**Kick-off: twelve-bay 2U JBOD expansion enclosure**

Small studios and labs fill their server's drive bays long before the server is worn out. They need a rack enclosure that adds twelve 3.5 inch SATA drives over one USB-C cable at 10 Gb/s. The server sees twelve single drives and does any RAID itself. We plan 4,000 a year at a factory cost of €380 without drives.

**Fit**
- Rack: EIA-310, 2U. Face at most 482.6 x 88.1 mm, holes 465.1 mm apart, 450 mm between posts.
- It lies on our existing side rails. Each has a slot for a headed stud with a 5 mm neck, 22 mm above the ledge and 480 mm behind the posts' front face.
- Depth: at most 620 mm over everything, cords unplugged.
- Mass: at most 12.5 kg without drives, so that one person can lift it.
- Drives: 101.6 x 147 x 26.1 mm, 650 g, 6 W running, 2 A at 12 V while starting. Carriers must also take 2.5 inch drives.
- Power: the CRPS modules our customers keep as spares, 73.5 x 40 x 185 mm, 250 W at 12 V, with a C14 inlet.

**Use**
- A drive in its carrier is swapped from the front, without tools, while the rest run. A SATA plug needs 25 N to seat; the user's finger should need no more than 15 N.
- Losing one power module stops nothing.
- Room air is 0 to 40 °C. At 100 W the air may warm by 15 °C, also after any single cooling failure.
- A 150 N tug at one side of the front must not bend the mounting.
- Emissions: EN 55032 class A.

**Making**
We are a sheet-metal and plastics shop that also assembles electronics. Final assembly is one bench with hand tools, and the box can't be turned over once boards are in it.

---

**What the brief adds up to**

Twelve drives add 12 x 0.65 = 7.8 kg, so a full box near the mass limit weighs about 20 kg. The rails carry that; the ears only keep the box from sliding out. Twelve drives starting together draw 12 x 2 A x 12 V = 288 W, more than one 250 W module gives, so they must start in groups. Carrying off 100 W at a rise of 15 °C takes 100 / (1.2 x 1005 x 0.015) = 5.5 l/s of air.

**Twelve drives in 88 mm**

A drive on its edge is 101.6 mm high and does not fit 2U. Four flat drives in a stack need 104.4 mm. That leaves four columns of three. The height adds up as 1 mm floor, 0.8 mm cage sheet, three pitches of 28.4 mm and 1 mm roof: 88 mm. Each pitch holds the drive (26.1), a 0.6 mm carrier floor and a 0.8 mm guide, with 0.9 mm of play.

Across, four bays of 104.8 mm with their walls and gaps take 429.8 mm of the 434 mm inside the shell.

**Supplies, ports and depth**

The two modules stand one above the other at the left rear. Side by side they would take another 74 mm of rear face, over a third of the 206 mm that is left beside the ports and one stack. The controller lies beside the modules. Ahead of them, its 131 mm would bring the depth from 556 to 687 mm, past the limit of 620.

The controller ends 46 mm short of the rear, so the port panel is a recess that reaches in to meet it. It gives access to the USB-C port, the power rocker and two slide switches, for muting the alarm and for fan mode.

**Air that survives a stopped fan**

Two 70 mm fans sit on a wall across the box, between drives and electronics. On the rear face, the widest space beside modules and ports is 117 mm, room for only one such fan, and its failure would leave only the modules' own small fans.

With two side by side, air would run back through a stopped one. A flap of 0.125 mm polycarbonate film therefore hangs behind each fan. It is 73 mm wide over a 67 mm bore; the flow lifts it and the other fan sucks it shut. I estimate 6.5 l/s from one fan, still to be measured. Air passes the backplane through twelve windows of 34 x 15 mm, at about 1.1 m/s with one fan running.

**A cage that is its own guide rail**

Separate rails would mean at least sixteen more pieces to fit, which works against the cost aim. Each 0.8 mm cage wall has two guides cut and turned out of its own sheet, and its floor flange is the third. Apart from its peg holes the wall is symmetrical about its mid-height, so turned over it serves the other side of the bay. Three extra punches add keys to the right-hand walls, which stop a carrier that is upside down.

Half-sheared pegs in the floor place the walls before spot welding. Light pipes slide into the narrow gaps beside the columns and bring each bay's lamp to the front.

**One finger against 25 N**

Pushing a drive straight home takes 25 N, over the limit of 15. Each carrier front is therefore a lever. Its two lugs hook behind the front bar of the cage wall, at most 9.5 mm from the pivot, and the finger presses about 70 mm out: 25 x 9.5 / 70 = 3.4 N. The lever moves the carrier 5.5 mm, more than the 4.3 mm that the plug enters its socket. Opened by 50 degrees, its heel pushes the drive out again, and the lever becomes the handle.

A sprung catch holds the lever's tip. Its spring gives an estimated 5 to 7 N. The carrier stops on the front edges of the guides or roof flange above it, so the backplane takes no overtravel.

**The carrier**

At 48,000 a year the pan earns a progressive die, and the front frame, lever and catch earn moulds. An all-plastic carrier would leave twelve large holes in the shielding. The pan's steel front wall is perforated with 4.4 mm squares, and a stainless finger earths it to the cage.

Between the drive and the pan's outer face there is only 1.35 mm. Flat-head screws 1.3 mm high, sunk in dimples, stay within it. Three more holes in the floor take a 2.5 inch drive.

**Power and data**

The power board joins both modules on one 12 V plane. The backplane switches 12 V column by column: three drives starting (72 W), nine running (54 W) and 28 W for the rest make 154 W. The controller carries five USB hubs and twelve USB-to-SATA bridges, one to a bay. Backplane and power board are 2 mm FR4, since they take the push of drives and modules.

**Shell and ears**

The shell is 1 mm galvanised steel. Base and covers weigh about 4.2 kg per millimetre of thickness, so 1.5 mm sheet would take the box from 11 to 13.1 kg, past the limit. At 4,000 a year the turret punch and press brake make most of the sheet pieces. The main cover is an exception: the grip rib on its rear flange would not pass our brake, so it has a die.

The ears are 2 mm steel. With the whole 150 N on one ear, 12.55 mm from rack screw to leg, and a 25 mm wide strip taking the bending, the stress is 150 x 12.55 / (25.1 x 2² / 6) = 113 MPa, against a yield of at least 140. At 1.5 mm it would be 200.

**Bought parts**

Power modules, fans, switches, sockets, rail studs, grommets, screws and clinch hardware are bought.

**Order on the bench**

The sheet-metal shop first presses studs, standoffs and nuts into the base, so that later every nut and screw goes on from above, the sides or the ends. Then:

1. Cage walls and front cover, spot-welded to the base before it reaches the bench.
2. Light pipes from the rear, then the backplane.
3. Supply cage with its power board, then the controller.
4. Rear panels and rail studs, then the port panel.
5. Fan wall with its fans and flaps, then ears and harnesses.
6. Main cover, slid 8 mm forward under hooks and held by two thumb screws.
7. Power modules, then carriers with their levers open.

**Check against the brief**

- Rack: met. The face is 482 x 88 mm (limit 482.6 x 88.1), the holes are 465.1 mm apart, and the body is 448 mm wide over the rail studs, for 450 between posts.
- Rails: met. The stud necks are 5 mm, 22 mm up and 480 mm behind the posts' face.
- Depth: met, 556 mm from ear covers to module handles, against 620.
- Mass: met, 11 kg of the 12.5 allowed.
- Drives: met for both sizes. A bay of 104.8 x 28.4 mm takes the 101.6 x 26.1 mm drive in its carrier, whose floor has the holes for a 2.5 inch one.
- Swapping a drive: no tool is needed; that the others keep running is to be tested.
- Power modules: met. Each has a bay of 74.1 x 40.5 mm for its 73.5 x 40.
- Finger force: to be tested. Plugging takes 3.4 N; the catch and the lever's return spring add to that.
- One module alone: 154 W at the worst moment of starting is within its 250 W; the changeover is to be tested.
- Air, and running in a room at 0 to 40 °C: to be tested. 6.5 l/s would give a rise of about 13 °C.
- Tug: 113 MPa in the ear. The 1 mm side wall round its nuts takes the same moment, and on an equal strip would see four times that, past its yield. How far the three nuts spread the load has to be worked out before release, with a backing plate if it isn't enough, and then tested.
- USB link at 10 Gb/s and emissions: to be tested.
- Bench: met; the box stays upright, and its nuts, screws and snap-in parts need only hand tools.
- Cost: not costed; that must be done against the €380 before release. Guides made from the walls, one die for both hands of wall, and punched and bent shell pieces serve it.

Trade-offs I accept: a fan can be changed only with the main cover off. A module that is pulled out reads as failed. Putting a new drive into a carrier takes a screwdriver. The hub and bridge pin-outs are assumed and the lengths of the fast pairs are not yet matched, so the controller needs another pass before boards are ordered.

design.py (build123d, millimetres) builds the pieces and their assembly, and ends with product, the parts list, where each made piece names the folder of its shop programs. Its other words: bodies: what moves as one, the first standing still; joins: how the copies of a body hold; joints: a tree, each at 0 in the pose drawn; stops: copies that meet at the end of a range; followers: pushed along until they touch; springs: their two ends; cables: drawn only; order: each copy with the way it comes from, and how far; show: about six seconds of the product at work; limbs: a latch, tab or flap that bends as part of its piece; yearly: how many are made in a year; spec: the ratings, loads, sizes and flows of such a product; tools: tool points with their payload. Part 1 of 2:

FILE: design.py
"""Twelve-bay 2U drive expansion enclosure with two redundant supplies."""
from math import cos, radians, sin, tan

from build123d import *


# Chassis: x from its middle, y from its front edge, z from its underside
WIDTH, DEPTH, HEIGHT = 436, 512, 88
T, THIN = 1, 0.8  # shell sheet; cage and rear sheet
INNER, ROOF = WIDTH / 2 - T, HEIGHT - T
SEAM, SKIRT, TONGUE = 176, 11, 6  # where the covers meet; their side flanges; the lip under the seam
SKIRT_PLAY, SKIRT_Z = 0.25, HEIGHT - 6.5
COVER_PINS, COVER_SLIDE = (215, 455), 8  # pins in the main cover's skirts slide under hooks of the walls
SEAM_DIMPLES = range(195, 500, 42)  # in the walls, pressing on the skirts
COLLAR, M3_CLEAR, M4_CLEAR = 1, 3.6, 4.5
LOW_COLLAR = 0.7  # in the right wall, where the light pipes pass
TOOLING_SLOTS = (258, 320, 432)
RAIL_STUD = (482, 22)  # runs into the slot of a rack rail, on whose ledge the chassis lies

# Drive cage: four columns of three bays, each column between two walls
BAY, GAP, ROW = 104.8, 1.4, 28.4
FLOAT = 0.3  # a plugged tray can sink so far to its guides
PITCH = BAY + 2 * THIN + GAP
COLUMNS = [(k - 1.5) * PITCH for k in range(4)]
ROWS = [T + THIN + FLOAT + k * ROW for k in range(3)]
BAYS = [(x, z) for x in COLUMNS for z in ROWS]
CAGE_DEPTH, CAGE_FLANGE, FLANGE_END = 173, 10.6, 165
GUIDE_LONG, GUIDE_REACH = 146, 6.4
KEY_Y, KEY_Z = 26, 17.5  # the key stops a tray that is upside down
WALL_PEGS = {-1: (30, 130), 1: (50, 150)}  # pegs of the floor that place the left and the right walls
CAM_BAR, CAM_SLOT = 3.5, (9, 9)  # the bar that the lever's teeth straddle, and the slot behind it
BACKPLANE_Y, TAB_HOLE = 177, 6.4
BOARD, THICK_BOARD = 1.6, 2  # the thick ones take the push of drives and supplies
PIPE_Z, PIPE_HIGH, PIPE_END = 17, 6, BACKPLANE_Y - 1.7
PIPE_GATE = 0.6  # between the ties and the roof, for the stub of the gate
PIPE_SPUR = 0.6  # on the back of each hook: beside the base's wall, where the gap is wider, it keeps the hook caught

# Tray: x from the bay's middle, z from the pan's underside
DRIVE_W, DRIVE_L, DRIVE_H = 101.6, 147, 26.1  # 3.5 inch drive, SFF-8301
DRIVE_Y = 21
DRIVE_END = DRIVE_Y + DRIVE_L
PAN_T, PAN_W, PAN_SIDE = 0.6, BAY - 0.5, 14
NOSE, LEAD, SKI = 6.5, 3.5, 7  # behind the drive two skis lead the pan up onto its guides, and a tall nose leads it down
DRIVE_HOLES, DRIVE_HOLE_Z = (DRIVE_END - 28.5, DRIVE_END - 130.1), PAN_T + 6.35  # 6-32 side holes, SFF-8301
SMALL_DRIVE_HOLES = [(-15, DRIVE_END - 14), (-15, DRIVE_END - 90.6), (46.7, DRIVE_END - 90.6)]  # 2.5 inch drive, SFF-8201, for M3 tray screws with thin heads of 5 x 0.5
SATA_X, SATA_Z = 20.7, PAN_T + 3.5  # plug, SFF-8323
FACE, PLATE_Y, FRAME_BACK, FRAME_W = -2.5, 10.2, 18, 102.4
LOW, HIGH = 0.9, 26.3
MID = (LOW + HIGH) / 2
WALL, DRAFT = 1.6, 0.6
FRAME_SCREWS = (-36, 23)
EYE_Y, EYE_Z, LOCK_Z = FRAME_BACK - 2.4, (3, PAN_SIDE), (5, 12)  # eyes of the pan's sides, and the front wall's tabs in them
PIVOT, PIN, SWING = (-45.6, 3.5), 2.5, 50
LEVER_START, LEVER_END, CHEEK = 3.6, 73, 2.2  # from the pivot
POST_END, POST_Z = PIVOT[0] + 2.7, (LOW + CHEEK + 0.2, HIGH - CHEEK - 0.2)
BRACE, BRACE_END = 2.4, 20  # two ribs run from the post along the plate
PAN_EAR, PAN_TOP = 4.5, ROW - FLOAT - 0.1  # width and top of the pan's stops
LUG, HEEL = (-9.3, 1.7), (-6.8, -4.9)  # rear corner of the lug and tip of the heel, from the pivot
STOP, STOP_WAY = Vector(7, PLATE_Y - PIVOT[1]), Vector(1, 0).rotate(Axis.Z, 70)  # the face that stops the open lever's tails, from the pivot
NOTCH_Y = FRAME_BACK - 1.8
SLOT, SLOT_PITCH = (2.6, 1), (6.6, 2)  # square ends
CATCH_X, CATCH_END, CATCH_Y, CATCH_TRAVEL, RIM = 27.9, 46.4, 3.2, 2.4, 2.4
BARB_Y = CATCH_Y + WALL + 0.2
CATCH_STOP, SPRING_D, SPRING_WIRE, SPRING_X, SPRING_Y = 29.8, 5, 0.55, 31.2, FRAME_BACK - 2.9  # behind the catch
SPRING_LONG = FRAME_W / 2 - WALL - SPRING_X
WIRE, COIL, COIL_HIGH, LEG_ANGLES = 0.5, 3.6, 3, (28, 40)  # lever spring
COIL_SEAT = (2.4, 3)  # reach from the pin and height of the step under the coil, which keeps its leg on the lever's rib
LEG_LENGTHS = (10, (PLATE_Y - PIVOT[1] - WIRE / 2 - COIL / 2 * cos(radians(LEG_ANGLES[1]))) / sin(radians(LEG_ANGLES[1])))
FINGER_T, FINGER_Z = 0.2, (15, 20.5)  # ground spring

# Ears
PANEL, EAR_T, EAR_LEG, EAR_COVER = 482, 2, 30, 22
RACK_HOLE = (465.1 / 2, 21.8)  # EIA-310: the middle hole of the lower unit
EAR_WIDE, EAR_WALL, EAR_NOTCH = 22, 2, 2.8
EAR_X = (PANEL - EAR_WIDE) / 2
EAR_SCREWS = [(20, z + 8) for z in ROWS]
EAR_WASHER = 0.5  # toothed: it bites through the paint, and keeps the screw's tip from the cage wall
COVER_SCREWS = (38, 80)
LENS_Z, LAMPS, LAMP_BOARD_Y, LAMP_SCREW_Z = 52, (46, 50, 54), -14, 68
CABLE_Z, CABLE_COVER_END = 50, 223
CABLE_HOLE_Y, CABLE_HOLE = 190, 12
CABLE_COVER_SCREWS = [(CABLE_COVER_END - 6, z) for _, z in EAR_SCREWS[:2]]

# Rear
RECESS_X, RECESS_Y, RECESS_Z, RECESS_RIM = (-54, 100), 467, 66, 10.5
RECESS_SCREWS = [(RECESS_X[0] - 5.5, 33), (sum(RECESS_X) / 2, RECESS_Z + 5.5), (RECESS_X[1] + 5.5, 33)]
THUMB_SCREWS, EARTH_SCREW, GRIP = [(-23, SKIRT_Z), (195, SKIRT_Z)], (126, 70), (85, 76)  # the modules' fingers earth the chassis; the screw takes the rack's strap
VENT, VENT_PITCH = 3.1, (3.5, 4)
STANDOFF = 10
PORT_Z = STANDOFF + BOARD + 1.7
USB_X, FAN_SWITCH_X, MUTE_X, ROCKER = 39.5, 64.5, -20, (6.5, 18.5)
CONTROLLER = (-45, 125, 335, RECESS_Y - THIN - 0.4)  # its edges
ROCKER_NOTCH = (14, 28)  # in the board
SLIDE_SWITCHES = {"Mute": (MUTE_X, 2), "Fan mode": (FAN_SWITCH_X, 4)}  # place and number of positions
SWITCH_Y, SWITCH_BODY, SWITCH_STEP = CONTROLLER[3] - 2.3, 4.4, 2
STANDOFFS = [(x, y) for x in (-37, 52, 117) for y in (343, 452)]

# Supplies: two CRPS modules, one above the other
PSU_W, PSU_L, PSU_H = 73.5, 185, 40  # CRPS
PSU_X, PSU_Y, PSU_ROWS = -160, 508, (23.1, 64.4)  # their release tabs stand out behind the rear panel
PSU_NOTCH_Y = 495
PSU_BAY, PSU_SCREW_X, PSU_SCREW_Z = PSU_W + 0.6, 48, (9, 79)
PSU_CARD_Z, PSU_LATCH_Y, PSU_LATCH_TRAVEL = -10.7, -14, 2
PSU_FINGER, PSU_FINGER_Y = 0.5, -32  # an earth spring on each side, ahead of the latch; together they stand higher than the module's play
SHELF_Z, SHELF_TABS, SHELF_TAB = PSU_ROWS[1] - PSU_H / 2 - THIN - 0.1, (340, 400, 460), 20
POWER_BOARD_Y, POWER_SCREW_X = PSU_Y - PSU_L - 19, 43
POWER_SCREW_Z, POWER_NOTCH = [z + PSU_CARD_Z for z in PSU_ROWS] + [PSU_SCREW_Z[1]], (19, 47)  # a screw at each end of each socket
FLOOR_RIBS, RIB_Y, RIB_LONG, RIB_HIGH = (PSU_X - 24, PSU_X + 24), 400, 160, 2

# Fan wall
FAN_WALL_Y, FAN_WALL_SCREW = 250, (259, 21)
FAN, FAN_DEEP, FAN_HOLES, FAN_BORE, FAN_HUB = 70, 25, 61.5, 67, 30
FANS, GROMMETS, GROMMET, LAMP_GROMMET_X = (-30, 120), (-195, 45), 25, 185
FLAP_T, FLAP_D, FLAP_HINGE = 0.125, 73, 25  # film behind each fan; it bends so far above the fan's middle
STUDS = [(-90, FAN_WALL_Y - 8), (170, FAN_WALL_Y - 8), (PSU_X - 45, 343), (PSU_X + 45, 343), (160, DEPTH - 17), (-70, DEPTH - 17)]

X, Y, Z = Vector(1, 0, 0), Vector(0, 1, 0), Vector(0, 0, 1)
UP = (Align.CENTER, Align.CENTER, Align.MIN)


def at(point, way):
    """A place whose z points along way."""
    return Plane(point, z_dir=way).location


def upright(y):
    """The plane that faces the front at y; sketches on it are in x and z."""
    return Plane.XZ.offset(-y)


def block(x, y, z, mode=Mode.ADD):
    """A box between pairs of coordinates."""
    with Locations((sum(x) / 2, sum(y) / 2, sum(z) / 2)):
        Box(abs(x[1] - x[0]), abs(y[1] - y[0]), abs(z[1] - z[0]), mode=mode)


def drafted(x, y, z):
    """A box that has its full size at y[0] and narrows by the draft toward y[1]."""
    with BuildPart() as prism:
        with BuildSketch(upright(y[0])), Locations((sum(x) / 2, sum(z) / 2)):
            Rectangle(x[1] - x[0], z[1] - z[0])
        extrude(amount=y[0] - y[1], taper=DRAFT)
    return prism.part


def folded(way, span, points, t, radius=None):
    """Sheet that is bent along a centre line, and runs over span along X, Y or Z."""
    with BuildPart() as sheet:
        with BuildSketch(upright(span[0]) if way == Y else (Plane.YZ if way == X else Plane.XY).offset(span[0])):
            with BuildLine():
                FilletPolyline(*points, radius=(radius or t) + t / 2)
            trace(line_width=t)
        extrude(amount=span[1] - span[0], dir=way)
    return sheet.part


def holes(places, d, deep=6):
    with Locations(*places):
        Cylinder(d / 2, deep, mode=Mode.SUBTRACT)


def collars(places, d, t, high=COLLAR):
    """Extruded and tapped holes."""
    with Locations(*places):
        Cylinder((d + t) / 2, high, align=UP)
    holes(places, d)


def countersinks(places, d, hole):
    with Locations(*places):
        CounterSinkHole(hole / 2, d / 2, depth=2.5, counter_sink_angle=90)


def lances(places, wide, long, rise, t):
    """Tabs that are cut on three sides and turned up by rise."""
    with Locations(*places):
        block((-wide / 2, wide / 2), (-long / 2, long / 2), (-t, 0), Mode.SUBTRACT)
        with Locations(Location((0, -long / 2, -t / 2), (rise, 0, 0))):
            block((-wide / 2, wide / 2), (-t / 2 * tan(radians(rise / 2)), long), (-t / 2, t / 2))


def pegs(places, d, high, t):
    """Half-sheared from the other side."""
    with Locations(*places):
        Cylinder(d / 2, high, align=UP)
        with Locations((0, 0, -t)):
            Cylinder(d / 2, high, align=UP, mode=Mode.SUBTRACT)


def embosses(places, long, wide, high, t):
    """Round-ended ribs and round dimples, with walls at 45 degrees."""
    with BuildPart(mode=Mode.PRIVATE) as hump:
        with BuildSketch():
            SlotOverall(long + 2 * high, wide + 2 * high) if long > wide else Circle(wide / 2 + high)
        extrude(amount=high, taper=45)
        extrude(hump.faces().sort_by(Axis.Z)[0], amount=t)
    with Locations(*places):
        add(hump.part)
        add(hump.part.moved(Location((0, 0, -t))), mode=Mode.SUBTRACT)


def vent_field(x, z, blanks=()):
    """Middles of the staggered hexagons within x and z, outside the blank patches."""
    across, high = (int((b - a) / pitch) + 1 for (a, b), pitch in zip((x, z), VENT_PITCH))
    spots = [(x[0] + i * VENT_PITCH[0], z[0] + (j + i % 2 / 2) * VENT_PITCH[1]) for i in range(across) for j in range(high)]
    return [(u, v) for u, v in spots if v <= z[1] and not any(a < u < b and c < v < d for a, b, c, d in blanks)]


def vents(spots, y):
    with BuildSketch() as cell:
        RegularPolygon(VENT / 2, 6, major_radius=False)
    punch = Solid.extrude(upright(y + 1) * cell.face(), -3 * Y)
    add([punch.moved(Location((u, 0, v))) for u, v in spots], mode=Mode.SUBTRACT, clean=False)


def slot_rows(x, count, rows):
    """Middles of the staggered slots of a tray's front."""
    return [(x + (i + j % 2 / 2) * SLOT_PITCH[0], MID + (j - (rows - 1) / 2) * SLOT_PITCH[1]) for i in range(count) for j in range(rows)]


# Forms in the sheet pieces: each place lies on the face that the form rises from
EAR_NUTS = [at((s * INNER, y, z), -s * X) for s in (-1, 1) for y, z in EAR_SCREWS]
BASE_M3 = [at((INNER, *screw), -X) for screw in CABLE_COVER_SCREWS]
BASE_SINKS = [at((s * WIDTH / 2, *FAN_WALL_SCREW), s * X) for s in (-1, 1)]
BASE_RIBS = [Location((x, RIB_Y, T), 90) for x in FLOOR_RIBS]
BASE_PEGS = [Location((x + s * (BAY / 2 + THIN - TAB_HOLE), y, T)) for x in COLUMNS for s in (-1, 1) for y in WALL_PEGS[s]]
BASE_DIMPLES = [at((s * WIDTH / 2, y, SKIRT_Z), s * X) for s in (-1, 1) for y in SEAM_DIMPLES]
SKIRT_PINS = [at((s * (WIDTH / 2 + SKIRT_PLAY + T), y, SKIRT_Z), -s * X) for s in (-1, 1) for y in COVER_PINS]
COVER_GRIP = [Plane((GRIP[0], DEPTH + T, SKIRT_Z), X, Y).location]
CAGE_GUIDES = [Plane((THIN, FRAME_BACK + PAN_T + GUIDE_LONG / 2, s * (ROW + GUIDE_REACH) / 2), s * Y, X).location for s in (-1, 1)]
CAGE_KEYS = [Plane((THIN, KEY_Y, HEIGHT / 2 - z - KEY_Z), Z, X).location for z in ROWS]
CAGE_M3 = [at((TAB_HOLE, BACKPLANE_Y - THIN, s * ROW), -Y) for s in (-1, 1)]
REAR_M3 = [at((x, DEPTH - THIN, z), -Y) for x, z in RECESS_SCREWS + THUMB_SCREWS + [EARTH_SCREW]]
SIDE_M4 = {s: [at((s * (INNER - THIN), *RAIL_STUD), -s * X)] for s in (-1, 1)}
POST_DIMPLES = [at((PSU_X - 46, DEPTH, z), Y) for z in (28, 69)]
FAN_WALL_M3 = [at((s * (INNER - T), *FAN_WALL_SCREW), -s * X) for s in (-1, 1)]
EAR_SINKS = {s: [at((s * EAR_X, EAR_T, z), Y) for z in COVER_SCREWS] for s in (-1, 1)}
PAN_SCREWS = [at((s * PAN_W / 2, y, DRIVE_HOLE_Z), s * X) for s in (-1, 1) for y in DRIVE_HOLES]
PAN_DIMPLES = [place * Location((0, 0, -PAN_T), (180, 0, 0)) for place in PAN_SCREWS]
PAN_SMALL_SINKS = [at((x, y, 0), -Z) for x, y in SMALL_DRIVE_HOLES]
PSU_M3 = {s: [at((s * PSU_SCREW_X, DEPTH - 2 * THIN, z), -Y) for z in PSU_SCREW_Z] + [at((s * POWER_SCREW_X, POWER_BOARD_Y + THIN, z), Y) for z in POWER_SCREW_Z] for s in (-1, 1)}
PSU_STOP = (10, 8, 90)  # they also bar the card of a module that is upside down
PSU_STOPS = {s: [Plane((s * PSU_BAY / 2, PSU_Y - PSU_L + (PSU_STOP[1] - THIN) / 2, z - PSU_CARD_Z), s * Z, -s * X).location for z in PSU_ROWS] for s in (-1, 1)}
SINK_M3, SINK_SMALL, SINK_TAPPING = (5, 3.6), (5.1, 4.2), (5.6, 3.2)  # countersink and hole
HEAD_632, SEAT_632 = (6.5, 4.2, 1.3), 5.2  # top, underside and height of a No. 6 undercut flat head, ASME B18.6.3; the hole in which its cone bears
GUIDE, KEY = (GUIDE_LONG, GUIDE_REACH, 90), (4, 4, 15)  # lances: wide, long and rise
RIB, GRIP_RIB, DIMPLE = (RIB_LONG, 5, RIB_HIGH), (GRIP[1], 2.6, 1.2), (6, 6, 0.8)  # embosses: long, wide and high
SEAM_DIMPLE, PAN_DIMPLE, PEG = (3, 3, SKIRT_PLAY + 0.04), (6.6, 6.6, 0.7), (3, 0.5)


def make_base():
    side = WIDTH / 2 - T / 2
    with BuildPart() as base:
        add(folded(Y, (0, DEPTH), [(-side, ROOF - T), (-side, T / 2), (side, T / 2), (side, ROOF - T)], T))
        block((RECESS_X[0] + 1, RECESS_X[1] - 1), (RECESS_Y, DEPTH), (0, T), Mode.SUBTRACT)
        block((PSU_X - PSU_BAY / 2, PSU_X + PSU_BAY / 2), (PSU_NOTCH_Y, DEPTH), (0, T), Mode.SUBTRACT)
        for y in COVER_PINS:
            block((-WIDTH, WIDTH), (y - 2.5, y + COVER_SLIDE), (SKIRT_Z - 3.4, SKIRT_Z + 1.6), Mode.SUBTRACT)
            block((-WIDTH, WIDTH), (y + COVER_SLIDE - 2.5, y + COVER_SLIDE + 2.5), (SKIRT_Z - 3.4, HEIGHT), Mode.SUBTRACT)
        for y in TOOLING_SLOTS:
            block((-WIDTH / 2, -INNER + 2.5), (y - 2.5, y + 2.5), (0, 6), Mode.SUBTRACT)
        holes([at((INNER, CABLE_HOLE_Y, CABLE_Z), X)], CABLE_HOLE)
        holes([at((s * INNER, *RAIL_STUD), X) for s in (-1, 1)], M4_CLEAR)
        holes(EAR_NUTS, 5.4)
        holes(STANDOFFS, 4.2)
        holes(STUDS, 3)
        countersinks(BASE_SINKS, *SINK_M3)
        collars(BASE_M3, 3, T, LOW_COLLAR)
        pegs(BASE_PEGS, *PEG, T)
        embosses(BASE_DIMPLES, *SEAM_DIMPLE, T)
        embosses(BASE_RIBS, *RIB, T)
    return base.part


def cover_section(play):
    side, top = WIDTH / 2 + T / 2 + play, HEIGHT - T / 2
    return [(-side, HEIGHT - SKIRT), (-side, top), (side, top), (side, HEIGHT - SKIRT)]


def make_front_cover():
    with BuildPart() as cover:
        add(folded(Y, (EAR_LEG + 1, SEAM), cover_section(0), T))
        block((-INNER + 0.5, INNER - 0.5), (0, SEAM), (ROOF, HEIGHT))
    return cover.part


def make_main_cover():
    top, ramp = HEIGHT - T / 2, 8
    with BuildPart() as cover:
        add(folded(Y, (SEAM + 0.3, DEPTH - 1.5), cover_section(SKIRT_PLAY), T))
        block((-INNER + 1.5, INNER - 1.5), (SEAM, SEAM + ramp + 3), (ROOF, HEIGHT), Mode.SUBTRACT)
        add(folded(X, (-INNER + 3, INNER - 3), [(DEPTH - 10, top), (SEAM + ramp, top), (SEAM + 0.5, top - T - 0.05), (SEAM - TONGUE, top - T - 0.05)], T))
        add(folded(X, (RECESS_X[0] - RECESS_RIM, INNER - 1), [(DEPTH - 10, top), (DEPTH + T / 2, top), (DEPTH + T / 2, HEIGHT - SKIRT)], T))
        holes([at((x, DEPTH, z), Y) for x, z in THUMB_SCREWS], M3_CLEAR)
        holes(SKIRT_PINS, 3)
        embosses(COVER_GRIP, *GRIP_RIB, T)
    return cover.part


def make_cage_wall(keyed=False):
    """The left wall of a column, about its mid-height; keyed and turned over, it is the right one."""
    mid, edge, tab = THIN / 2, 1.5 * ROW, BACKPLANE_Y - THIN / 2
    with BuildPart() as wall:
        block((0, THIN), (0, CAGE_DEPTH), (-edge + 2 * THIN, edge - 2 * THIN))
        add(folded(Y, (FRAME_BACK + PAN_T, FLANGE_END), [(CAGE_FLANGE, -edge), (mid, -edge), (mid, edge), (CAGE_FLANGE, edge)], THIN))
        for z in (-ROW, ROW):
            add(folded(Z, (z - 5, z + 5), [(mid, FLANGE_END), (mid, tab), (CAGE_FLANGE, tab)], THIN))
        with Locations(*[(0, CAM_BAR + CAM_SLOT[0] / 2, (k - 1.5) * ROW) for k in range(4)]):
            Box(2 * THIN, *CAM_SLOT, mode=Mode.SUBTRACT)
        holes([(TAB_HOLE, y, s * edge) for s in (-1, 1) for y in WALL_PEGS[s]], PEG[0] + 0.1)
        lances(CAGE_GUIDES, *GUIDE, THIN)
        if keyed:
            lances(CAGE_KEYS, *KEY, THIN)
        collars(CAGE_M3, 3, THIN)
    return wall.part


def make_light_pipes():
    """The three light pipes of a column, tied to a ladder that lies between two walls."""
    thick = GAP - 0.2
    with BuildPart() as ladder:
        for z in ROWS:
            block((0, thick), (0, PIPE_END), (z + PIPE_Z - PIPE_HIGH / 2, z + PIPE_Z + PIPE_HIGH / 2))
        for y, wide in ((45, 4), (PIPE_END / 2, 10), (150, 4)):  # ties from floor to roof
            block((0, thick), (y - wide / 2, y + wide / 2), (T + 0.15, ROOF - PIPE_GATE))
        block((0, thick), (CAGE_DEPTH - 6, CAGE_DEPTH + 0.15), (ROWS[0] + PIPE_Z, ROWS[2] + PIPE_Z))
        for z in ROWS[1:]:  # hooks between the wall's rear edge and the backplane
            block((-THIN, thick), (CAGE_DEPTH + 0.15, BACKPLANE_Y - 0.15), (z - 3, z + 3))
            block((thick, thick + PIPE_SPUR), (CAGE_DEPTH + 1, BACKPLANE_Y - 1), (z - 2, z + 2))
    return ladder.part

def make_rear_panel():
    y, left = DEPTH - THIN / 2, PSU_X + PSU_BAY / 2 + 2
    side = INNER - THIN / 2
    with BuildPart() as panel:
        add(folded(X, (left, INNER - 2.5), [(DEPTH - 22, T + THIN / 2), (y, T + THIN / 2), (y, ROOF - THIN / 2), (DEPTH - 11, ROOF - THIN / 2)], THIN))
        add(folded(Z, (3.5, ROOF - 2.5), [(INNER - 10, y), (side, y), (side, RAIL_STUD[0] - 8)], THIN))
        block(RECESS_X, (RECESS_Y, DEPTH), (0, RECESS_Z), Mode.SUBTRACT)
        block((left, PSU_X + PSU_SCREW_X + 6), (RECESS_Y, DEPTH), (0, T + 2.5 * THIN), Mode.SUBTRACT)  # passes the supply cage's flange
        holes([at((PSU_X + PSU_SCREW_X, y, z), Y) for z in PSU_SCREW_Z], M3_CLEAR)
        holes([(*stud, T) for stud in STUDS[4:]], M3_CLEAR)  # the floor hangs on the panel at both sides of the recess
        collars(REAR_M3, 3, THIN)
        collars(SIDE_M4[1], 4, THIN)
        blank = (EARTH_SCREW[0] - 6, EARTH_SCREW[0] + 6, EARTH_SCREW[1] - 6, EARTH_SCREW[1] + 6)
        vents(vent_field((112.5, 211), (7, 75), [blank]) + vent_field((-104.5, -66), (7, 81)), DEPTH)
    return panel.part


def make_corner_post():
    y, side = DEPTH - THIN / 2, -INNER + THIN / 2
    with BuildPart() as post:
        add(folded(Z, (2.2, ROOF - 1.2), [(PSU_X - PSU_BAY / 2 - 2, y), (side, y), (side, RAIL_STUD[0] - 8)], THIN))
        holes([at((PSU_X - PSU_SCREW_X, y, z), Y) for z in PSU_SCREW_Z], M3_CLEAR)
        collars(SIDE_M4[-1], 4, THIN)
        embosses(POST_DIMPLES, *DIMPLE, THIN)
    return post.part


def make_port_panel():
    left, right, top = RECESS_X[0] + 0.5, RECESS_X[1] - 0.5, RECESS_Z - 0.5
    back, rim = RECESS_Y - THIN / 2, DEPTH + THIN / 2
    with BuildPart() as panel:
        add(folded(Z, (T, top - 2), [(left - RECESS_RIM, rim), (left, rim), (left, back), (right, back), (right, rim), (right + RECESS_RIM, rim)], THIN))
        add(folded(X, (left + 2, right - 2), [(back, top - 10), (back, top), (rim, top), (rim, top + RECESS_RIM)], THIN))
        with BuildSketch(upright(DEPTH)):  # the rim's mitred corners
            for x, s in ((left, -1), (right, 1)):
                for corner in ([(2.5, -2), (RECESS_RIM, -2), (RECESS_RIM, RECESS_RIM - 0.6), (2.5, 1.9)], [(-2, 2.5), (-2, RECESS_RIM), (RECESS_RIM - 0.6, RECESS_RIM), (1.9, 2.5)]):
                    Polygon(*[(x + s * u, top + v) for u, v in corner], align=None)
        extrude(amount=THIN, dir=Y)
        holes([at((x, rim, z), Y) for x, z in RECESS_SCREWS], M3_CLEAR)
        with BuildSketch(upright(RECESS_Y)):
            with Locations((USB_X, PORT_Z)):
                RectangleRounded(10, 4, 1)  # USB-C receptacle
            with Locations((USB_X, 25)):
                Circle(1.6)  # for the cable clip
            with Locations((FAN_SWITCH_X, PORT_Z + 0.7)):
                Rectangle(11, 5)
            with Locations((MUTE_X, PORT_Z + 0.7)):
                Rectangle(7, 5)
            with Locations(ROCKER):
                Rectangle(8.5, 13.5)
        extrude(amount=THIN, mode=Mode.SUBTRACT)
        vents(vent_field((-47, 94), (6, 60), [(-3, 75, 0, 31), (-27, 0, 0, 23)]), RECESS_Y)
    return panel.part


def make_supply_wall(side):
    """A side of the supply cage, about the cage's middle."""
    mid, top = side * (PSU_BAY + THIN) / 2, PSU_ROWS[1] + PSU_H / 2 + THIN
    out, front, rear = side * (PSU_SCREW_X + 5), POWER_BOARD_Y + THIN / 2, DEPTH - 1.5 * THIN
    with BuildPart() as wall:
        add(folded(Z, (3.5, top - 2), [(out, front), (mid, front), (mid, rear), (out, rear)], THIN))
        add(folded(Y, (PSU_Y - PSU_L + 5, PSU_Y - 25), [(out - side * 2, T + THIN / 2), (mid, T + THIN / 2), (mid, top), (mid - side * 8, top)], THIN))
        block((0, 2 * out), (POWER_BOARD_Y, POWER_BOARD_Y + 5), POWER_NOTCH, Mode.SUBTRACT)  # passes the pins of the board's outlets
        holes([(side * abs(STUDS[2][0] - PSU_X), STUDS[2][1], T)], M3_CLEAR)
        if side < 0:
            for z in PSU_ROWS:  # seats of the modules' latches
                block((mid - 1, mid + 1), (PSU_Y + PSU_LATCH_Y - 7, PSU_Y + PSU_LATCH_Y + 0.3), (z - 5, z + 5), Mode.SUBTRACT)
        with Locations(*[(mid, y, SHELF_Z + THIN / 2) for y in SHELF_TABS]):
            Box(2 * THIN, SHELF_TAB + 0.2, THIN + 0.2, mode=Mode.SUBTRACT)
        lances(PSU_STOPS[side], *PSU_STOP, THIN)
        collars(PSU_M3[side], 3, THIN)
    return wall.part


def make_supply_shelf():
    """Between the two bays; its tabs stand in slots of the walls."""
    with BuildPart() as shelf:
        block((0.1 - PSU_BAY / 2, PSU_BAY / 2 - 0.1), (PSU_Y - PSU_L + 5, PSU_Y), (0, THIN))
        with Locations(*[(0, y) for y in SHELF_TABS]):
            Box(PSU_BAY + 6, SHELF_TAB, THIN, align=UP)
    return shelf.part


FAN_SCREWS = [(x + u * FAN_HOLES / 2, HEIGHT / 2 + v * FAN_HOLES / 2) for x in FANS for u in (-1, 1) for v in (-1, 1)]


def make_fan_wall():
    """It shuts the chassis round the two fans"""
    y, side = FAN_WALL_Y + T / 2, INNER - T / 2
    with BuildPart() as wall:
        add(folded(X, (-INNER + 3, INNER - 3), [(y - 15, 1.5 * T), (y, 1.5 * T), (y, ROOF - T / 2), (y + 9, ROOF - T / 2)], T))
        add(folded(Z, (4, ROOF - 3), [(-side, y + 16), (-side, y), (side, y), (side, y + 16)], T))
        holes([at((x, y, HEIGHT / 2), Y) for x in FANS], FAN_BORE)
        holes([at((x, y, HEIGHT / 2), Y) for x in GROMMETS], GROMMET)
        holes([at((LAMP_GROMMET_X, y, HEIGHT / 2), Y)], CABLE_HOLE)
        holes([at((x, y, z), Y) for x, z in FAN_SCREWS], 5.2)
        holes([(*stud, T) for stud in STUDS[:2]], M3_CLEAR)
        collars(FAN_WALL_M3, 3, T)
    return wall.part


def make_fan_flap():
    """About the fan's axis. It hangs from the fan's upper screws; the air lifts it, and the other fan sucks it shut if this one stops"""
    with BuildPart() as flap:
        with BuildSketch() as outline:
            Circle(FLAP_D / 2)
            Rectangle(FLAP_D, FLAP_D / 2 + 1, align=(Align.CENTER, Align.MIN))
            fillet(outline.vertices().group_by(Axis.Y)[-1], 3)
            with Locations((0, FAN_HOLES / 2)), GridLocations(FAN_HOLES, 1, 2, 1):
                Circle(2.6, mode=Mode.SUBTRACT)
        extrude(amount=FLAP_T)
    return flap.part


def make_ear(side):
    mid = side * (WIDTH + EAR_T) / 2
    with BuildPart() as ear:
        add(folded(Z, (0, HEIGHT), [(side * PANEL / 2, EAR_T / 2), (mid, EAR_T / 2), (mid, EAR_LEG)], EAR_T))
        chamfer(ear.edges().filter_by(Axis.Y).group_by(Axis.X)[0 if side < 0 else -1], 2)
        holes([at((side * RACK_HOLE[0], 0, RACK_HOLE[1]), Y)], 6.5)  # for M5 or M6
        holes([at((mid, y, z), X) for y, z in EAR_SCREWS], M4_CLEAR)
        countersinks(EAR_SINKS[side], *SINK_TAPPING)
        if side > 0:  # way of the lamps' cable
            block((WIDTH / 2, mid + 6), (0, EAR_LEG), (CABLE_Z - 3.5, CABLE_Z + 3.5), Mode.SUBTRACT)
    return ear.part


def make_cable_cover():
    on_wall, on_ear, end = (WIDTH + THIN) / 2, (WIDTH + THIN) / 2 + EAR_T, CABLE_COVER_END
    with BuildPart() as cover:
        add(folded(Z, (4, 58), [(on_ear, 7), (on_ear, end - 22), (on_wall, end - 13), (on_wall, end)], THIN))
        holes([at((on_ear, *screw), X) for screw in EAR_SCREWS[:2]], M4_CLEAR)
        holes([at((on_wall, *screw), X) for screw in CABLE_COVER_SCREWS], M3_CLEAR)
    return cover.part


def screw_notch(grow):
    """The room round the rack screw: round at the ear, nearly square at the front."""
    with BuildPart() as notch:
        for y, inner, high, r in ((0, 223, 19.6, 9.5), (-EAR_COVER, 220.8, 21.2, 2.5)):
            with BuildSketch(upright(y)), Locations((inner + 20, RACK_HOLE[1])):
                RectangleRounded(40 + 2 * grow, high + 2 * grow, r + grow)
        loft(ruled=True)
    return notch.part


def ear_cover_hollow():
    half = EAR_WIDE / 2 - EAR_WALL
    with BuildPart() as hollow:
        add(drafted((EAR_X - half, EAR_X + half), (0, EAR_WALL - EAR_COVER), (EAR_WALL, HEIGHT - EAR_WALL)))
        add(screw_notch(EAR_WALL), mode=Mode.SUBTRACT)
        add(drafted((EAR_X - EAR_WIDE, EAR_X + EAR_WIDE), (-EAR_COVER, 0), (RACK_HOLE[1] - 10, RACK_HOLE[1] + 10)), mode=Mode.SUBTRACT)
    return hollow.part


def make_ear_cover(side):
    with BuildPart() as cover:
        with BuildSketch(upright(0)) as outline, Locations((EAR_X, HEIGHT / 2)):
            Rectangle(EAR_WIDE, HEIGHT)
            fillet(outline.vertices().group_by(Axis.X)[-1], 3)
        extrude(amount=EAR_COVER, taper=DRAFT)
        fillet(cover.faces().sort_by(Axis.Y)[0].edges(), 0.7)
        add(screw_notch(0), mode=Mode.SUBTRACT)
        add(ear_cover_hollow(), mode=Mode.SUBTRACT)
        bosses = [(z, 0, 5.6, 2.4) for z in COVER_SCREWS] + [(LAMP_SCREW_Z, LAMP_BOARD_Y, 4.6, 1.8)] * (side > 0)
        for z, y, outside, bore in bosses:
            for d, taper, more, mode in ((outside, -DRAFT, 0.5, Mode.ADD), (bore, DRAFT, 0, Mode.SUBTRACT)):
                with BuildSketch(upright(y)), Locations((EAR_X, z)):
                    Circle(d / 2)
                extrude(amount=EAR_COVER - EAR_WALL + y + more, taper=taper, mode=mode)
        if side > 0:
            for z, high, across, deep in ((56.8, 33.5, 12, 0.4), (LENS_Z, 17, 6, EAR_WALL)):  # the indicator's field and window
                with BuildSketch(upright(-EAR_COVER)), Locations((EAR_X, z)):
                    SlotOverall(high, across, rotation=90)
                extrude(amount=-deep, mode=Mode.SUBTRACT)
            block((WIDTH / 2, EAR_X - 5), (-EAR_NOTCH, 0), (CABLE_Z - 3, CABLE_Z + 10), Mode.SUBTRACT)
        else:
            block((EAR_X - 9.5, EAR_X + 9.5), (-EAR_COVER, 0.2 - EAR_COVER), (67, 85.5), Mode.SUBTRACT)  # seat of the label
    return cover.part if side > 0 else mirror(cover.part, Plane.YZ)


def make_lens():
    """About the middle of its window, on the inside of the ear cover's front."""
    to_board = LAMP_BOARD_Y + EAR_COVER - EAR_WALL
    with BuildPart() as lens:
        with BuildSketch(upright(0)):
            SlotOverall(16.8, 5.8, rotation=90)
        extrude(amount=1.4)
        with BuildSketch(upright(-1.4)), Locations(*[(0, z - LENS_Z) for z in LAMPS]):
            Circle(1)
        extrude(amount=0.3)
        block((-4.5, 4.5), (0, 1.4), (-10, 10))
        for spots, long in (([(0, z - LENS_Z) for z in LAMPS], to_board - 1.4), ([(0, -9.4 + 0.6), (0, 9.4 - 0.6)], to_board)):  # light posts and legs
            with BuildSketch(upright(1.4)), Locations(*spots):
                Circle(0.9)
            extrude(amount=1.4 - long, taper=1)
    return lens.part


def make_tray_pan():
    side, mid, front = (PAN_W - PAN_T) / 2, PAN_T / 2, FRAME_BACK + PAN_T / 2
    end, tip, top = DRIVE_END - 2, DRIVE_END + NOSE, PAN_T + DRIVE_H
    with BuildPart() as pan:
        add(folded(Y, (DRIVE_Y + 1, end), [(-side, PAN_SIDE), (-side, mid), (side, mid), (side, PAN_SIDE)], PAN_T))
        chamfer(pan.edges().filter_by(Axis.X).group_by(Axis.Z)[-1].group_by(Axis.Y)[-1].sort_by(Axis.X)[-1], 4)
        with BuildSketch(Plane.YZ.offset(-PAN_W / 2)):  # the nose, on the left only
            Polygon((end - 18, PAN_SIDE), (end, LEAD), (tip, LEAD), (tip, top - LEAD), (DRIVE_END, top), (end - 6, top), align=None)
        extrude(amount=PAN_T)
        for x in (-side + 1.7, side - 1.7 - SKI):
            add(folded(X, (x, x + SKI), [(end - 1, mid), (DRIVE_END + 0.4, mid), (tip, mid + LEAD)], PAN_T))
        for s in (-1, 1):
            block((s * (side - mid), s * (side + mid)), (EYE_Y, DRIVE_Y + 1), EYE_Z)
        block((-PAN_W, PAN_W), (FRAME_BACK - 0.1, FRAME_BACK + PAN_T + 0.1), (LOCK_Z[0] - 0.1, LOCK_Z[1] + 0.1), Mode.SUBTRACT)
        add(folded(X, (-side + 1.7, side - 1.7), [(front, PAN_TOP), (front, mid), (DRIVE_Y + 5, mid)], PAN_T))
        block((-side + 1.7 + PAN_EAR, side - 1.7 - PAN_EAR), (FRAME_BACK, DRIVE_Y), (HIGH, ROW), Mode.SUBTRACT)  # leaves two ears that stop on the guides
        block((-side - 0.2, side + 0.2), (FRAME_BACK, FRAME_BACK + PAN_T), LOCK_Z)
        with BuildSketch(upright(FRAME_BACK)):  # the front wall is the tray's vented shield
            with Locations(*[(-27.5 + 5.8 * i, MID + 5.8 * (j - 1.5) + 0.5) for i in range(8) for j in range(4)]):
                Rectangle(4.4, 4.4)
            with Locations(*[(x, MID) for x in FRAME_SCREWS]):
                Circle(1.25)
        extrude(amount=-PAN_T, mode=Mode.SUBTRACT)
        with BuildSketch():  # windows under the drive
            for x, wide in ((-31.5, 19), (15, 46)):
                with Locations((x, DRIVE_Y + 43), (x, DRIVE_Y + 101)):
                    RectangleRounded(wide, 48, 4)
        extrude(amount=PAN_T, mode=Mode.SUBTRACT)
        embosses(PAN_DIMPLES, *PAN_DIMPLE, PAN_T)  # they lie on the drive and sink the screws' heads
        holes(PAN_DIMPLES, SEAT_632)
        countersinks(PAN_SMALL_SINKS, *SINK_SMALL)
    return pan.part


def frame_pockets():
    """Open to the back: behind the plate, in the hinge post, and the catch's room"""
    half, inside = FRAME_W / 2, (LOW + WALL - 0.2, HIGH - WALL + 0.2)
    between_ribs = (POST_Z[0] + BRACE, POST_Z[1] - BRACE)
    with BuildPart() as coil_room:
        add(drafted((-half + WALL, POST_END + 0.5), (FRAME_BACK, PIVOT[1] - 3.3), between_ribs))
        add(drafted((PIVOT[0] - COIL_SEAT[0], 0), (FACE, PIVOT[1] + COIL_SEAT[0]), (LOW, between_ribs[0] + COIL_SEAT[1])), mode=Mode.SUBTRACT)
    return [drafted((FRAME_SCREWS[0] + 3.6, CATCH_STOP - WALL), (FRAME_BACK, PLATE_Y + WALL), inside),
            drafted((-half + WALL, 0), (FRAME_BACK, PLATE_Y + WALL), between_ribs),
            coil_room.part,
            drafted((CATCH_STOP - 0.14, half - WALL), (FRAME_BACK, CATCH_Y - 0.2), inside)]


def tail_notches():
    """Room for the lever's tails, below and above the post; the slanted end is the stop"""
    foot = Vector(PIVOT) + STOP
    with BuildPart() as notches:
        for z, way in zip(POST_Z, (-Z, Z)):
            with BuildSketch(Plane.XY.offset(z)):
                Polygon((-FRAME_W, PLATE_Y - 1), foot - STOP_WAY / STOP_WAY.Y, foot + STOP_WAY * (NOTCH_Y - PLATE_Y) / STOP_WAY.Y, (-FRAME_W, NOTCH_Y), align=None)
            extrude(amount=5, dir=way)
    return notches.part


def make_tray_frame():
    half, (px, py), split = FRAME_W / 2, PIVOT, CATCH_X - 0.1
    with BuildPart() as post:  # the hinge post: a narrow strip, a round knuckle and two tapered ribs
        with BuildSketch():
            with BuildLine():
                Polyline((POST_END, py - 4.45), (POST_END, py - 3.2), (BRACE_END, py + 3), (BRACE_END + 1, PLATE_Y), (-half, PLATE_Y), (-half, py - 5.2), (px - 3.6, py - 5.2), (px - 2.9, py - 4.3))
                ThreePointArc((px - 2.9, py - 4.3), (px, py - 5.2), (POST_END, py - 4.45))
            make_face()
        extrude(amount=HIGH, dir=Z)
        add(drafted((-half + 0.1, half), (PLATE_Y, FACE), POST_Z), mode=Mode.INTERSECT)
        add(drafted((POST_END, half), (FACE, PLATE_Y), (POST_Z[0] + BRACE + 0.05, POST_Z[1] - BRACE - 0.05)), mode=Mode.SUBTRACT)
    with BuildPart() as frame:
        add(drafted((-half, half), (FRAME_BACK, FACE), (LOW, HIGH)))
        with BuildSketch():  # room for the lever
            Polygon((-half, FACE), (split + 0.15, FACE), (split, PLATE_Y), (-half, PLATE_Y), align=None)
        extrude(amount=HIGH, mode=Mode.SUBTRACT)
        add(tail_notches(), mode=Mode.SUBTRACT)
        add(post.part)
        for x in (-half + 4, half - 4):  # pads back the pan's ears
            add(drafted((x - 3, x + 3), (FRAME_BACK, NOTCH_Y), (HIGH - 1, PAN_TOP - 0.2)))
        add(frame_pockets(), mode=Mode.SUBTRACT)
        add(drafted((split - 1, CATCH_END + CATCH_TRAVEL + 0.05), (FACE, PLATE_Y), (LOW + RIM, HIGH - RIM)), mode=Mode.SUBTRACT)
        with BuildSketch(upright(PLATE_Y)), Locations((sum(FRAME_SCREWS) / 2, MID)), GridLocations(13, 8, 4, 2):
            Rectangle(11.4, 6.4)  # vents
        extrude(amount=-WALL, mode=Mode.SUBTRACT)
        screws = [at((x, FRAME_BACK, MID), -Y) for x in FRAME_SCREWS]
        with Locations(*screws):
            Cone(2.3, 2.4, FRAME_BACK - PLATE_Y, align=UP)
        holes(screws, 1.8, 2 * FRAME_BACK - 2 * PLATE_Y)
        holes([PIVOT], PIN - 0.03, 2 * HIGH)  # the pin's knurl bites here
    return frame.part


def lever_channel():
    return drafted((-12, LEVER_END - WALL + 0.15), (NOTCH_Y - PIVOT[1], FACE - PIVOT[1] + WALL), (LOW + CHEEK - 0.16, HIGH - CHEEK + 0.16))

def make_lever():
    """About its pivot. On each cheek the lug draws the tray in, the heel pushes it out, and the tail ends the swing."""
    face, seat, barb = FACE - PIVOT[1], PLATE_Y - PIVOT[1], BARB_Y - PIVOT[1]
    bar, inside = CAM_BAR + 0.1 - PIVOT[1], (LOW + CHEEK, HIGH - CHEEK)
    tail = [(STOP + STOP_WAY * k).rotate(Axis.Z, SWING) for k in (0, 2.8)]
    rib_x, leg = 7.5, radians(LEG_ANGLES[0])
    with BuildPart() as lever:
        with BuildSketch(Plane.XY.offset(LOW)):
            Polygon((HEEL[0], face), (LEVER_END - 0.1, face), (LEVER_END, barb), (LEVER_END - 8, barb), (LEVER_END - 11, face + 4), (6.5, 6.2), *tail,
                    (-5.3, 11), (-5.3, 4.9), LUG, (LUG[0], bar), (-4.7, bar), (-4.7, -2.6), HEEL, align=None)
        extrude(amount=HIGH - LOW)
        add(lever_channel(), mode=Mode.SUBTRACT)
        block((-12, LEVER_START), (face, face + WALL), (inside[0] + 0.02, inside[1] - 0.02), Mode.SUBTRACT)
        add(drafted((rib_x, rib_x + 1.2), (face + WALL, rib_x * tan(leg) - (COIL + WIRE) / 2 / cos(leg)), (MID - 7, MID + 7)))  # bears the spring
        with BuildPart(mode=Mode.PRIVATE) as hook:  # the barb behind the catch; its back is the lead-in and the shut stop
            with BuildSketch():
                Polygon((LEVER_END - 1.5, barb), (LEVER_END + 2, barb), (LEVER_END + 2, barb + 0.6), (LEVER_END - 0.2, seat), (LEVER_END - 1.4, seat), align=None)
            extrude(amount=HIGH)
            add(drafted((0, 2 * LEVER_END), (barb, seat), (MID - 7, MID + 7)), mode=Mode.INTERSECT)
        add(hook.part)
        spots = slot_rows(LEVER_START + 3.3, 10, 11)
        with BuildSketch(upright(face)), Locations(*spots):
            Rectangle(*SLOT)
        extrude(amount=-0.7, mode=Mode.SUBTRACT)
        with BuildSketch(upright(face)), Locations(*[(x, z) for x, z in spots if x > rib_x + 3]):
            Rectangle(*SLOT)
        extrude(amount=-WALL, mode=Mode.SUBTRACT)
        holes([(0, 0)], PIN + 0.25, 2 * HIGH)
    return lever.part


def make_catch():
    back, scoop = CATCH_Y + WALL, 5
    with BuildPart() as ridge:  # the finger pushes this to the right
        with BuildSketch():
            with BuildLine():
                Polyline((CATCH_END - 1.4 - scoop, CATCH_Y), (CATCH_END, CATCH_Y), (CATCH_END, CATCH_Y - scoop), (CATCH_END - 1.2, CATCH_Y - scoop))
                RadiusArc((CATCH_END - 1.2, CATCH_Y - scoop), (CATCH_END - 1.4 - scoop, CATCH_Y), -scoop - 1)
            make_face()
        extrude(amount=HIGH, dir=Z)
        add(drafted((CATCH_X, CATCH_END), (CATCH_Y, FACE), (LOW + RIM + 0.3, HIGH - RIM - 0.3)), mode=Mode.INTERSECT)
    with BuildPart() as catch:
        block((CATCH_X, CATCH_END), (CATCH_Y, back), (LOW + RIM + 0.3, HIGH - RIM - 0.3))
        chamfer(catch.edges().filter_by(Axis.Z).group_by(Axis.X)[0].sort_by(Axis.Y)[0], 0.8)
        block((CATCH_STOP, CATCH_END), (CATCH_Y, back), (LOW + WALL + 0.15, HIGH - WALL - 0.15))  # wings behind the frame's rim
        add(ridge.part)
        trough = SPRING_D / 2 + 0.3  # the spring lies in a trough on the back
        add(drafted((CATCH_STOP, CATCH_END), (back, FRAME_BACK - 0.2), (MID - trough - 1.3, MID + trough + 1.3)))
        add(drafted((SPRING_X, CATCH_END + 1), (FRAME_BACK, back), (MID - trough, MID + trough)), mode=Mode.SUBTRACT)
        add(drafted((CATCH_STOP + 0.5, CATCH_END), (back, SPRING_Y - trough), (MID - 0.6, MID + 0.6)))
        with BuildSketch(upright(CATCH_Y)), Locations(*[(x, z) for x, z in slot_rows(CATCH_X + 2.8, 2, 9) if x < CATCH_END - 8]):
            Rectangle(*SLOT)
        extrude(amount=-0.7, mode=Mode.SUBTRACT)
    return catch.part


def make_catch_spring():
    with BuildPart() as spring:
        Cylinder(SPRING_D / 2, SPRING_LONG, align=UP)
        Cylinder(SPRING_D / 2 - SPRING_WIRE, SPRING_LONG, align=UP, mode=Mode.SUBTRACT)
    return spring.part


def spring_leg(k, along=1):
    """A point on leg k of the lever spring, from the pivot: 0 bears on the lever, 1 on the frame."""
    a, s = radians(LEG_ANGLES[k]), 2 * k - 1
    return Vector(-s * COIL / 2 * sin(a), s * COIL / 2 * cos(a), s * COIL_HIGH / 2) + Vector(cos(a), sin(a)) * LEG_LENGTHS[k] * along


def make_lever_spring():
    with BuildPart() as spring:
        Cylinder((COIL + WIRE) / 2 + 0.02, COIL_HIGH + WIRE + 0.04)
        Cylinder((COIL - WIRE) / 2 - 0.02, 2 * COIL_HIGH, mode=Mode.SUBTRACT)
        for k in (0, 1):
            with Locations(at(spring_leg(k, 0), spring_leg(k) - spring_leg(k, 0))):
                Cylinder(WIRE / 2, LEG_LENGTHS[k], align=UP)
    return spring.part


PIN_LONG, PIN_HEAD = HIGH - LOW, (4, 0.7)


def make_pivot_pin():
    with BuildPart() as pin:
        Cylinder(PIN_HEAD[0] / 2, PIN_HEAD[1], align=UP)
        with Locations((0, 0, -PIN_LONG)):
            Cylinder(PIN / 2, PIN_LONG, align=UP)
        chamfer(pin.edges().sort_by(Axis.Z)[0], 0.3)
        fillet(pin.edges().sort_by(Axis.Z)[-1], 0.25)
    return pin.part


def make_ground_spring():
    """Its finger presses on the cage wall, and points forward, so that its root leads into the bay"""
    y, root, screw = FRAME_BACK + PAN_T + FINGER_T / 2, -FRAME_W / 2 - 0.4, FRAME_SCREWS[0]
    with BuildPart() as spring:
        add(folded(Z, FINGER_Z, [(screw, y), (root, y), (-BAY / 2 + FINGER_T / 2, y - 9), (root - 0.2, y - 12)], FINGER_T, 4 * FINGER_T))
        block((screw - 7, screw + 4), (y - FINGER_T / 2, y + FINGER_T / 2), (MID - 3.5, FINGER_Z[1]))
        holes([at((screw, y, MID), Y)], 2.5)
    return spring.part


# Boards: each lies in its own x and y, and the upright ones have their top toward the front
BACKPLANE_SCREWS = [(x + s * (BAY / 2 + THIN - TAB_HOLE), HEIGHT / 2 + z) for x, s in [(COLUMNS[0], -1)] + [(x, 1) for x in COLUMNS] for z in (-ROW, ROW)]
POWER_BOARD_SCREWS = [(s * POWER_SCREW_X, z) for s in (-1, 1) for z in POWER_SCREW_Z]
# Middles of the connectors, for boards and harnesses
BACKPLANE_DATA, BACKPLANE_FEED = [(x + 10, ROWS[0] + 20) for x in COLUMNS], (COLUMNS[0] + 10, ROWS[2] + 17)
CONTROLLER_DATA, FAN_PLUGS = [(x, 358) for x in (-8, 30, 68, 106)], [(-22, 341), (100, 341)]
CONTROLLER_FEED, LAMP_PLUG, ROCKER_PADS = (-36, 375), (118, 430), (ROCKER[0], 431)
POWER_OUTLETS, LAMP_BOARD_PLUG = [(-40, 33), (40, 33)], (0, 58)


def make_board(x, y, screws, thick=BOARD, windows=(), data_sockets=()):
    """screws: the holes' places by their size."""
    with BuildPart() as board:
        with BuildSketch():
            with Locations((sum(x) / 2, sum(y) / 2)):
                RectangleRounded(x[1] - x[0], y[1] - y[0], 1)
            for u, v, wide, high in windows:
                with Locations((u, v)):
                    RectangleRounded(wide, high, 2, mode=Mode.SUBTRACT)
            for d, spots in screws.items():
                with Locations(*spots):
                    Circle(d / 2, mode=Mode.SUBTRACT)
            for spot in data_sockets:  # pegs of a mini-SAS socket, SFF-8087
                with Locations(spot), GridLocations(16, 1, 2, 1):
                    Circle(1.55 / 2, mode=Mode.SUBTRACT)
        extrude(amount=thick)
    return board.part


def make_backplane():
    """Its two outer lower holes are close, and place it on the cage; their screws go in first."""
    close = [BACKPLANE_SCREWS[0], BACKPLANE_SCREWS[-2]]
    screws = {3.1: close, 3.7: [spot for spot in BACKPLANE_SCREWS if spot not in close]}
    return make_board((-INNER + 4, INNER - 0.3), (2.2, 85), screws, THICK_BOARD, windows=[(x - 21, z + 14, 34, 15) for x, z in BAYS], data_sockets=BACKPLANE_DATA)


def make_controller():
    return make_board(CONTROLLER[:2], CONTROLLER[2:], {3.2: STANDOFFS}, windows=[(ROCKER[0], CONTROLLER[3], ROCKER_NOTCH[0], 2 * ROCKER_NOTCH[1])], data_sockets=CONTROLLER_DATA)


def make_power_board():
    return make_board((-PSU_SCREW_X - 5, PSU_SCREW_X + 5), (3.5, 84.5), {3.4: POWER_BOARD_SCREWS}, THICK_BOARD, windows=[(0, z + 7, 44, 14) for z in PSU_ROWS])


def make_lamp_board():
    return make_board((-8, 8), (42, 74), {2.4: [(0, LAMP_SCREW_Z)]})


# Bought parts
def make_pan_screw(d, long, head, high):
    with BuildPart() as screw:
        Cylinder(head / 2, high, align=UP)
        fillet(screw.edges().sort_by(Axis.Z)[-1], 0.5 * high)
        with Locations((0, 0, high)):
            Box(0.55 * head, 0.12 * head, high, mode=Mode.SUBTRACT)
            Box(0.12 * head, 0.55 * head, high, mode=Mode.SUBTRACT)
        with Locations((0, 0, -long)):
            Cylinder(d / 2, long, align=UP)
    return screw.part


def make_flat_screw(d, long, head, under, high=None):
    """Undercut countersunk head; its cone is 90 degrees unless its height is given."""
    high = high or (head - under) / 2
    with BuildPart() as screw:
        with BuildSketch(Plane.XZ):
            Polygon((0, 0), (0, -long), (d / 2, -long), (d / 2, -high), (under / 2, -high), (head / 2, 0), align=None)
        revolve(axis=Axis.Z)
        Box(0.5 * head, 0.12 * head, 1.6 * high, mode=Mode.SUBTRACT)
        Box(0.12 * head, 0.5 * head, 1.6 * high, mode=Mode.SUBTRACT)
    return screw.part


def make_rail_stud():
    """A screw with a collar, a neck for the rail's slot and a head."""
    with BuildPart() as stud:
        with Locations((0, 0, 4)):
            add(make_pan_screw(4, 9, 8, 2))
        Cylinder(4, 1, align=UP)
        Cylinder(2.5, 4, align=UP)
    return stud.part


def make_thumb_screw():
    with BuildPart() as screw:
        add(make_pan_screw(3, 6, 6, 2))
        with Locations((0, 0, 1)):
            Cylinder(4.5, 9, align=UP)
        chamfer(screw.edges().sort_by(Axis.Z)[-1], 0.6)
        with Locations((0, 0, 7)), PolarLocations(4.6, 18):
            Box(0.6, 0.6, 6, rotation=(0, 0, 45), mode=Mode.SUBTRACT)
        with Locations((0, 0, 10)):
            Box(4, 0.8, 3, mode=Mode.SUBTRACT)
            Box(0.8, 4, 3, mode=Mode.SUBTRACT)
    return screw.part


def make_bush(outside, bore, long):
    """Standoff, or without a bore a stud."""
    with BuildPart() as bush:
        Cylinder(outside / 2, long, align=UP)
        if bore:
            Hole(bore / 2)
    return bush.part


def make_nut():
    """With a nylon insert."""
    with BuildPart() as nut:
        with BuildSketch():
            RegularPolygon(5.5 / 2, 6, major_radius=False)
            Circle(1.5, mode=Mode.SUBTRACT)
        extrude(amount=2.4)
        add(make_bush(5.2, 3, 4))
    return nut.part


def make_clinch_nut():
    with BuildPart() as nut:
        add(make_bush(7.9, 4, 2))
        with Locations((0, 0, -0.9)):
            add(make_bush(5.4, 4, 0.9))
    return nut.part


def make_grommet(hole, wall, lip):
    with BuildPart() as grommet:
        with BuildSketch(Plane.XZ):
            with Locations((hole / 2 + 1 - wall / 2, T / 2)):
                RectangleRounded(wall + 2, T + 2 * lip, lip / 2)
            with Locations((hole / 2 + 2, T / 2)):
                Rectangle(4, T, mode=Mode.SUBTRACT)
        revolve(axis=Axis.Z)
    return grommet.part


def make_drive():
    """3.5 inch drive, SFF-8301."""
    with BuildPart() as drive:
        block((-DRIVE_W / 2, DRIVE_W / 2), (DRIVE_Y, DRIVE_END), (PAN_T, PAN_T + DRIVE_H - 0.8))
        chamfer(drive.edges().filter_by(Axis.Y).group_by(Axis.Z)[0], 0.8)
        block((SATA_X - 21.4, SATA_X + 21.4), (DRIVE_END - 7, DRIVE_END), (SATA_Z - 2.3, SATA_Z + 2.3), Mode.SUBTRACT)
        block((SATA_X - 16.7, SATA_X + 16.7), (DRIVE_END - 7, DRIVE_END - 0.3), (SATA_Z - 0.6, SATA_Z + 0.6))  # SATA plug
        holes(PAN_SCREWS, 3.5, 12)  # a screw may enter by 3.56 at most
    return drive.part


def make_drive_lid():
    with BuildPart() as lid:
        with BuildSketch(Plane.XY.offset(PAN_T + DRIVE_H)), Locations((0, DRIVE_Y + DRIVE_L / 2)):
            RectangleRounded(DRIVE_W, DRIVE_L, 3)
        extrude(amount=-0.8)
    return lid.part


def socket_body(wide, high, long, card, deep, lead):
    """A socket that stands on z = 0, with a funnel before its slot."""
    with BuildPart() as socket:
        Box(wide, high, long, align=UP)
        with BuildSketch(Plane.XY.offset(long)):
            Rectangle(card[0] + 2 * lead, card[1] + 2 * lead)
        extrude(amount=-lead, taper=45, mode=Mode.SUBTRACT)
        with Locations((0, 0, long)):
            Box(*card, 2 * deep, mode=Mode.SUBTRACT)
    return socket.part


def make_sata_socket():
    """SATA 7 + 15 backplane receptacle with two pointed guide posts."""
    with BuildPart() as socket:
        add(socket_body(41.8, 4, 13.6, (33.8, 1.4), 5, 1.1))
        Box(43, 5.6, 3, align=UP)
        with BuildSketch(Plane.XY.offset(13.6)), GridLocations(39, 1, 2, 1):
            Rectangle(2.8, 4)
        extrude(amount=1.9, taper=32)
    return socket.part
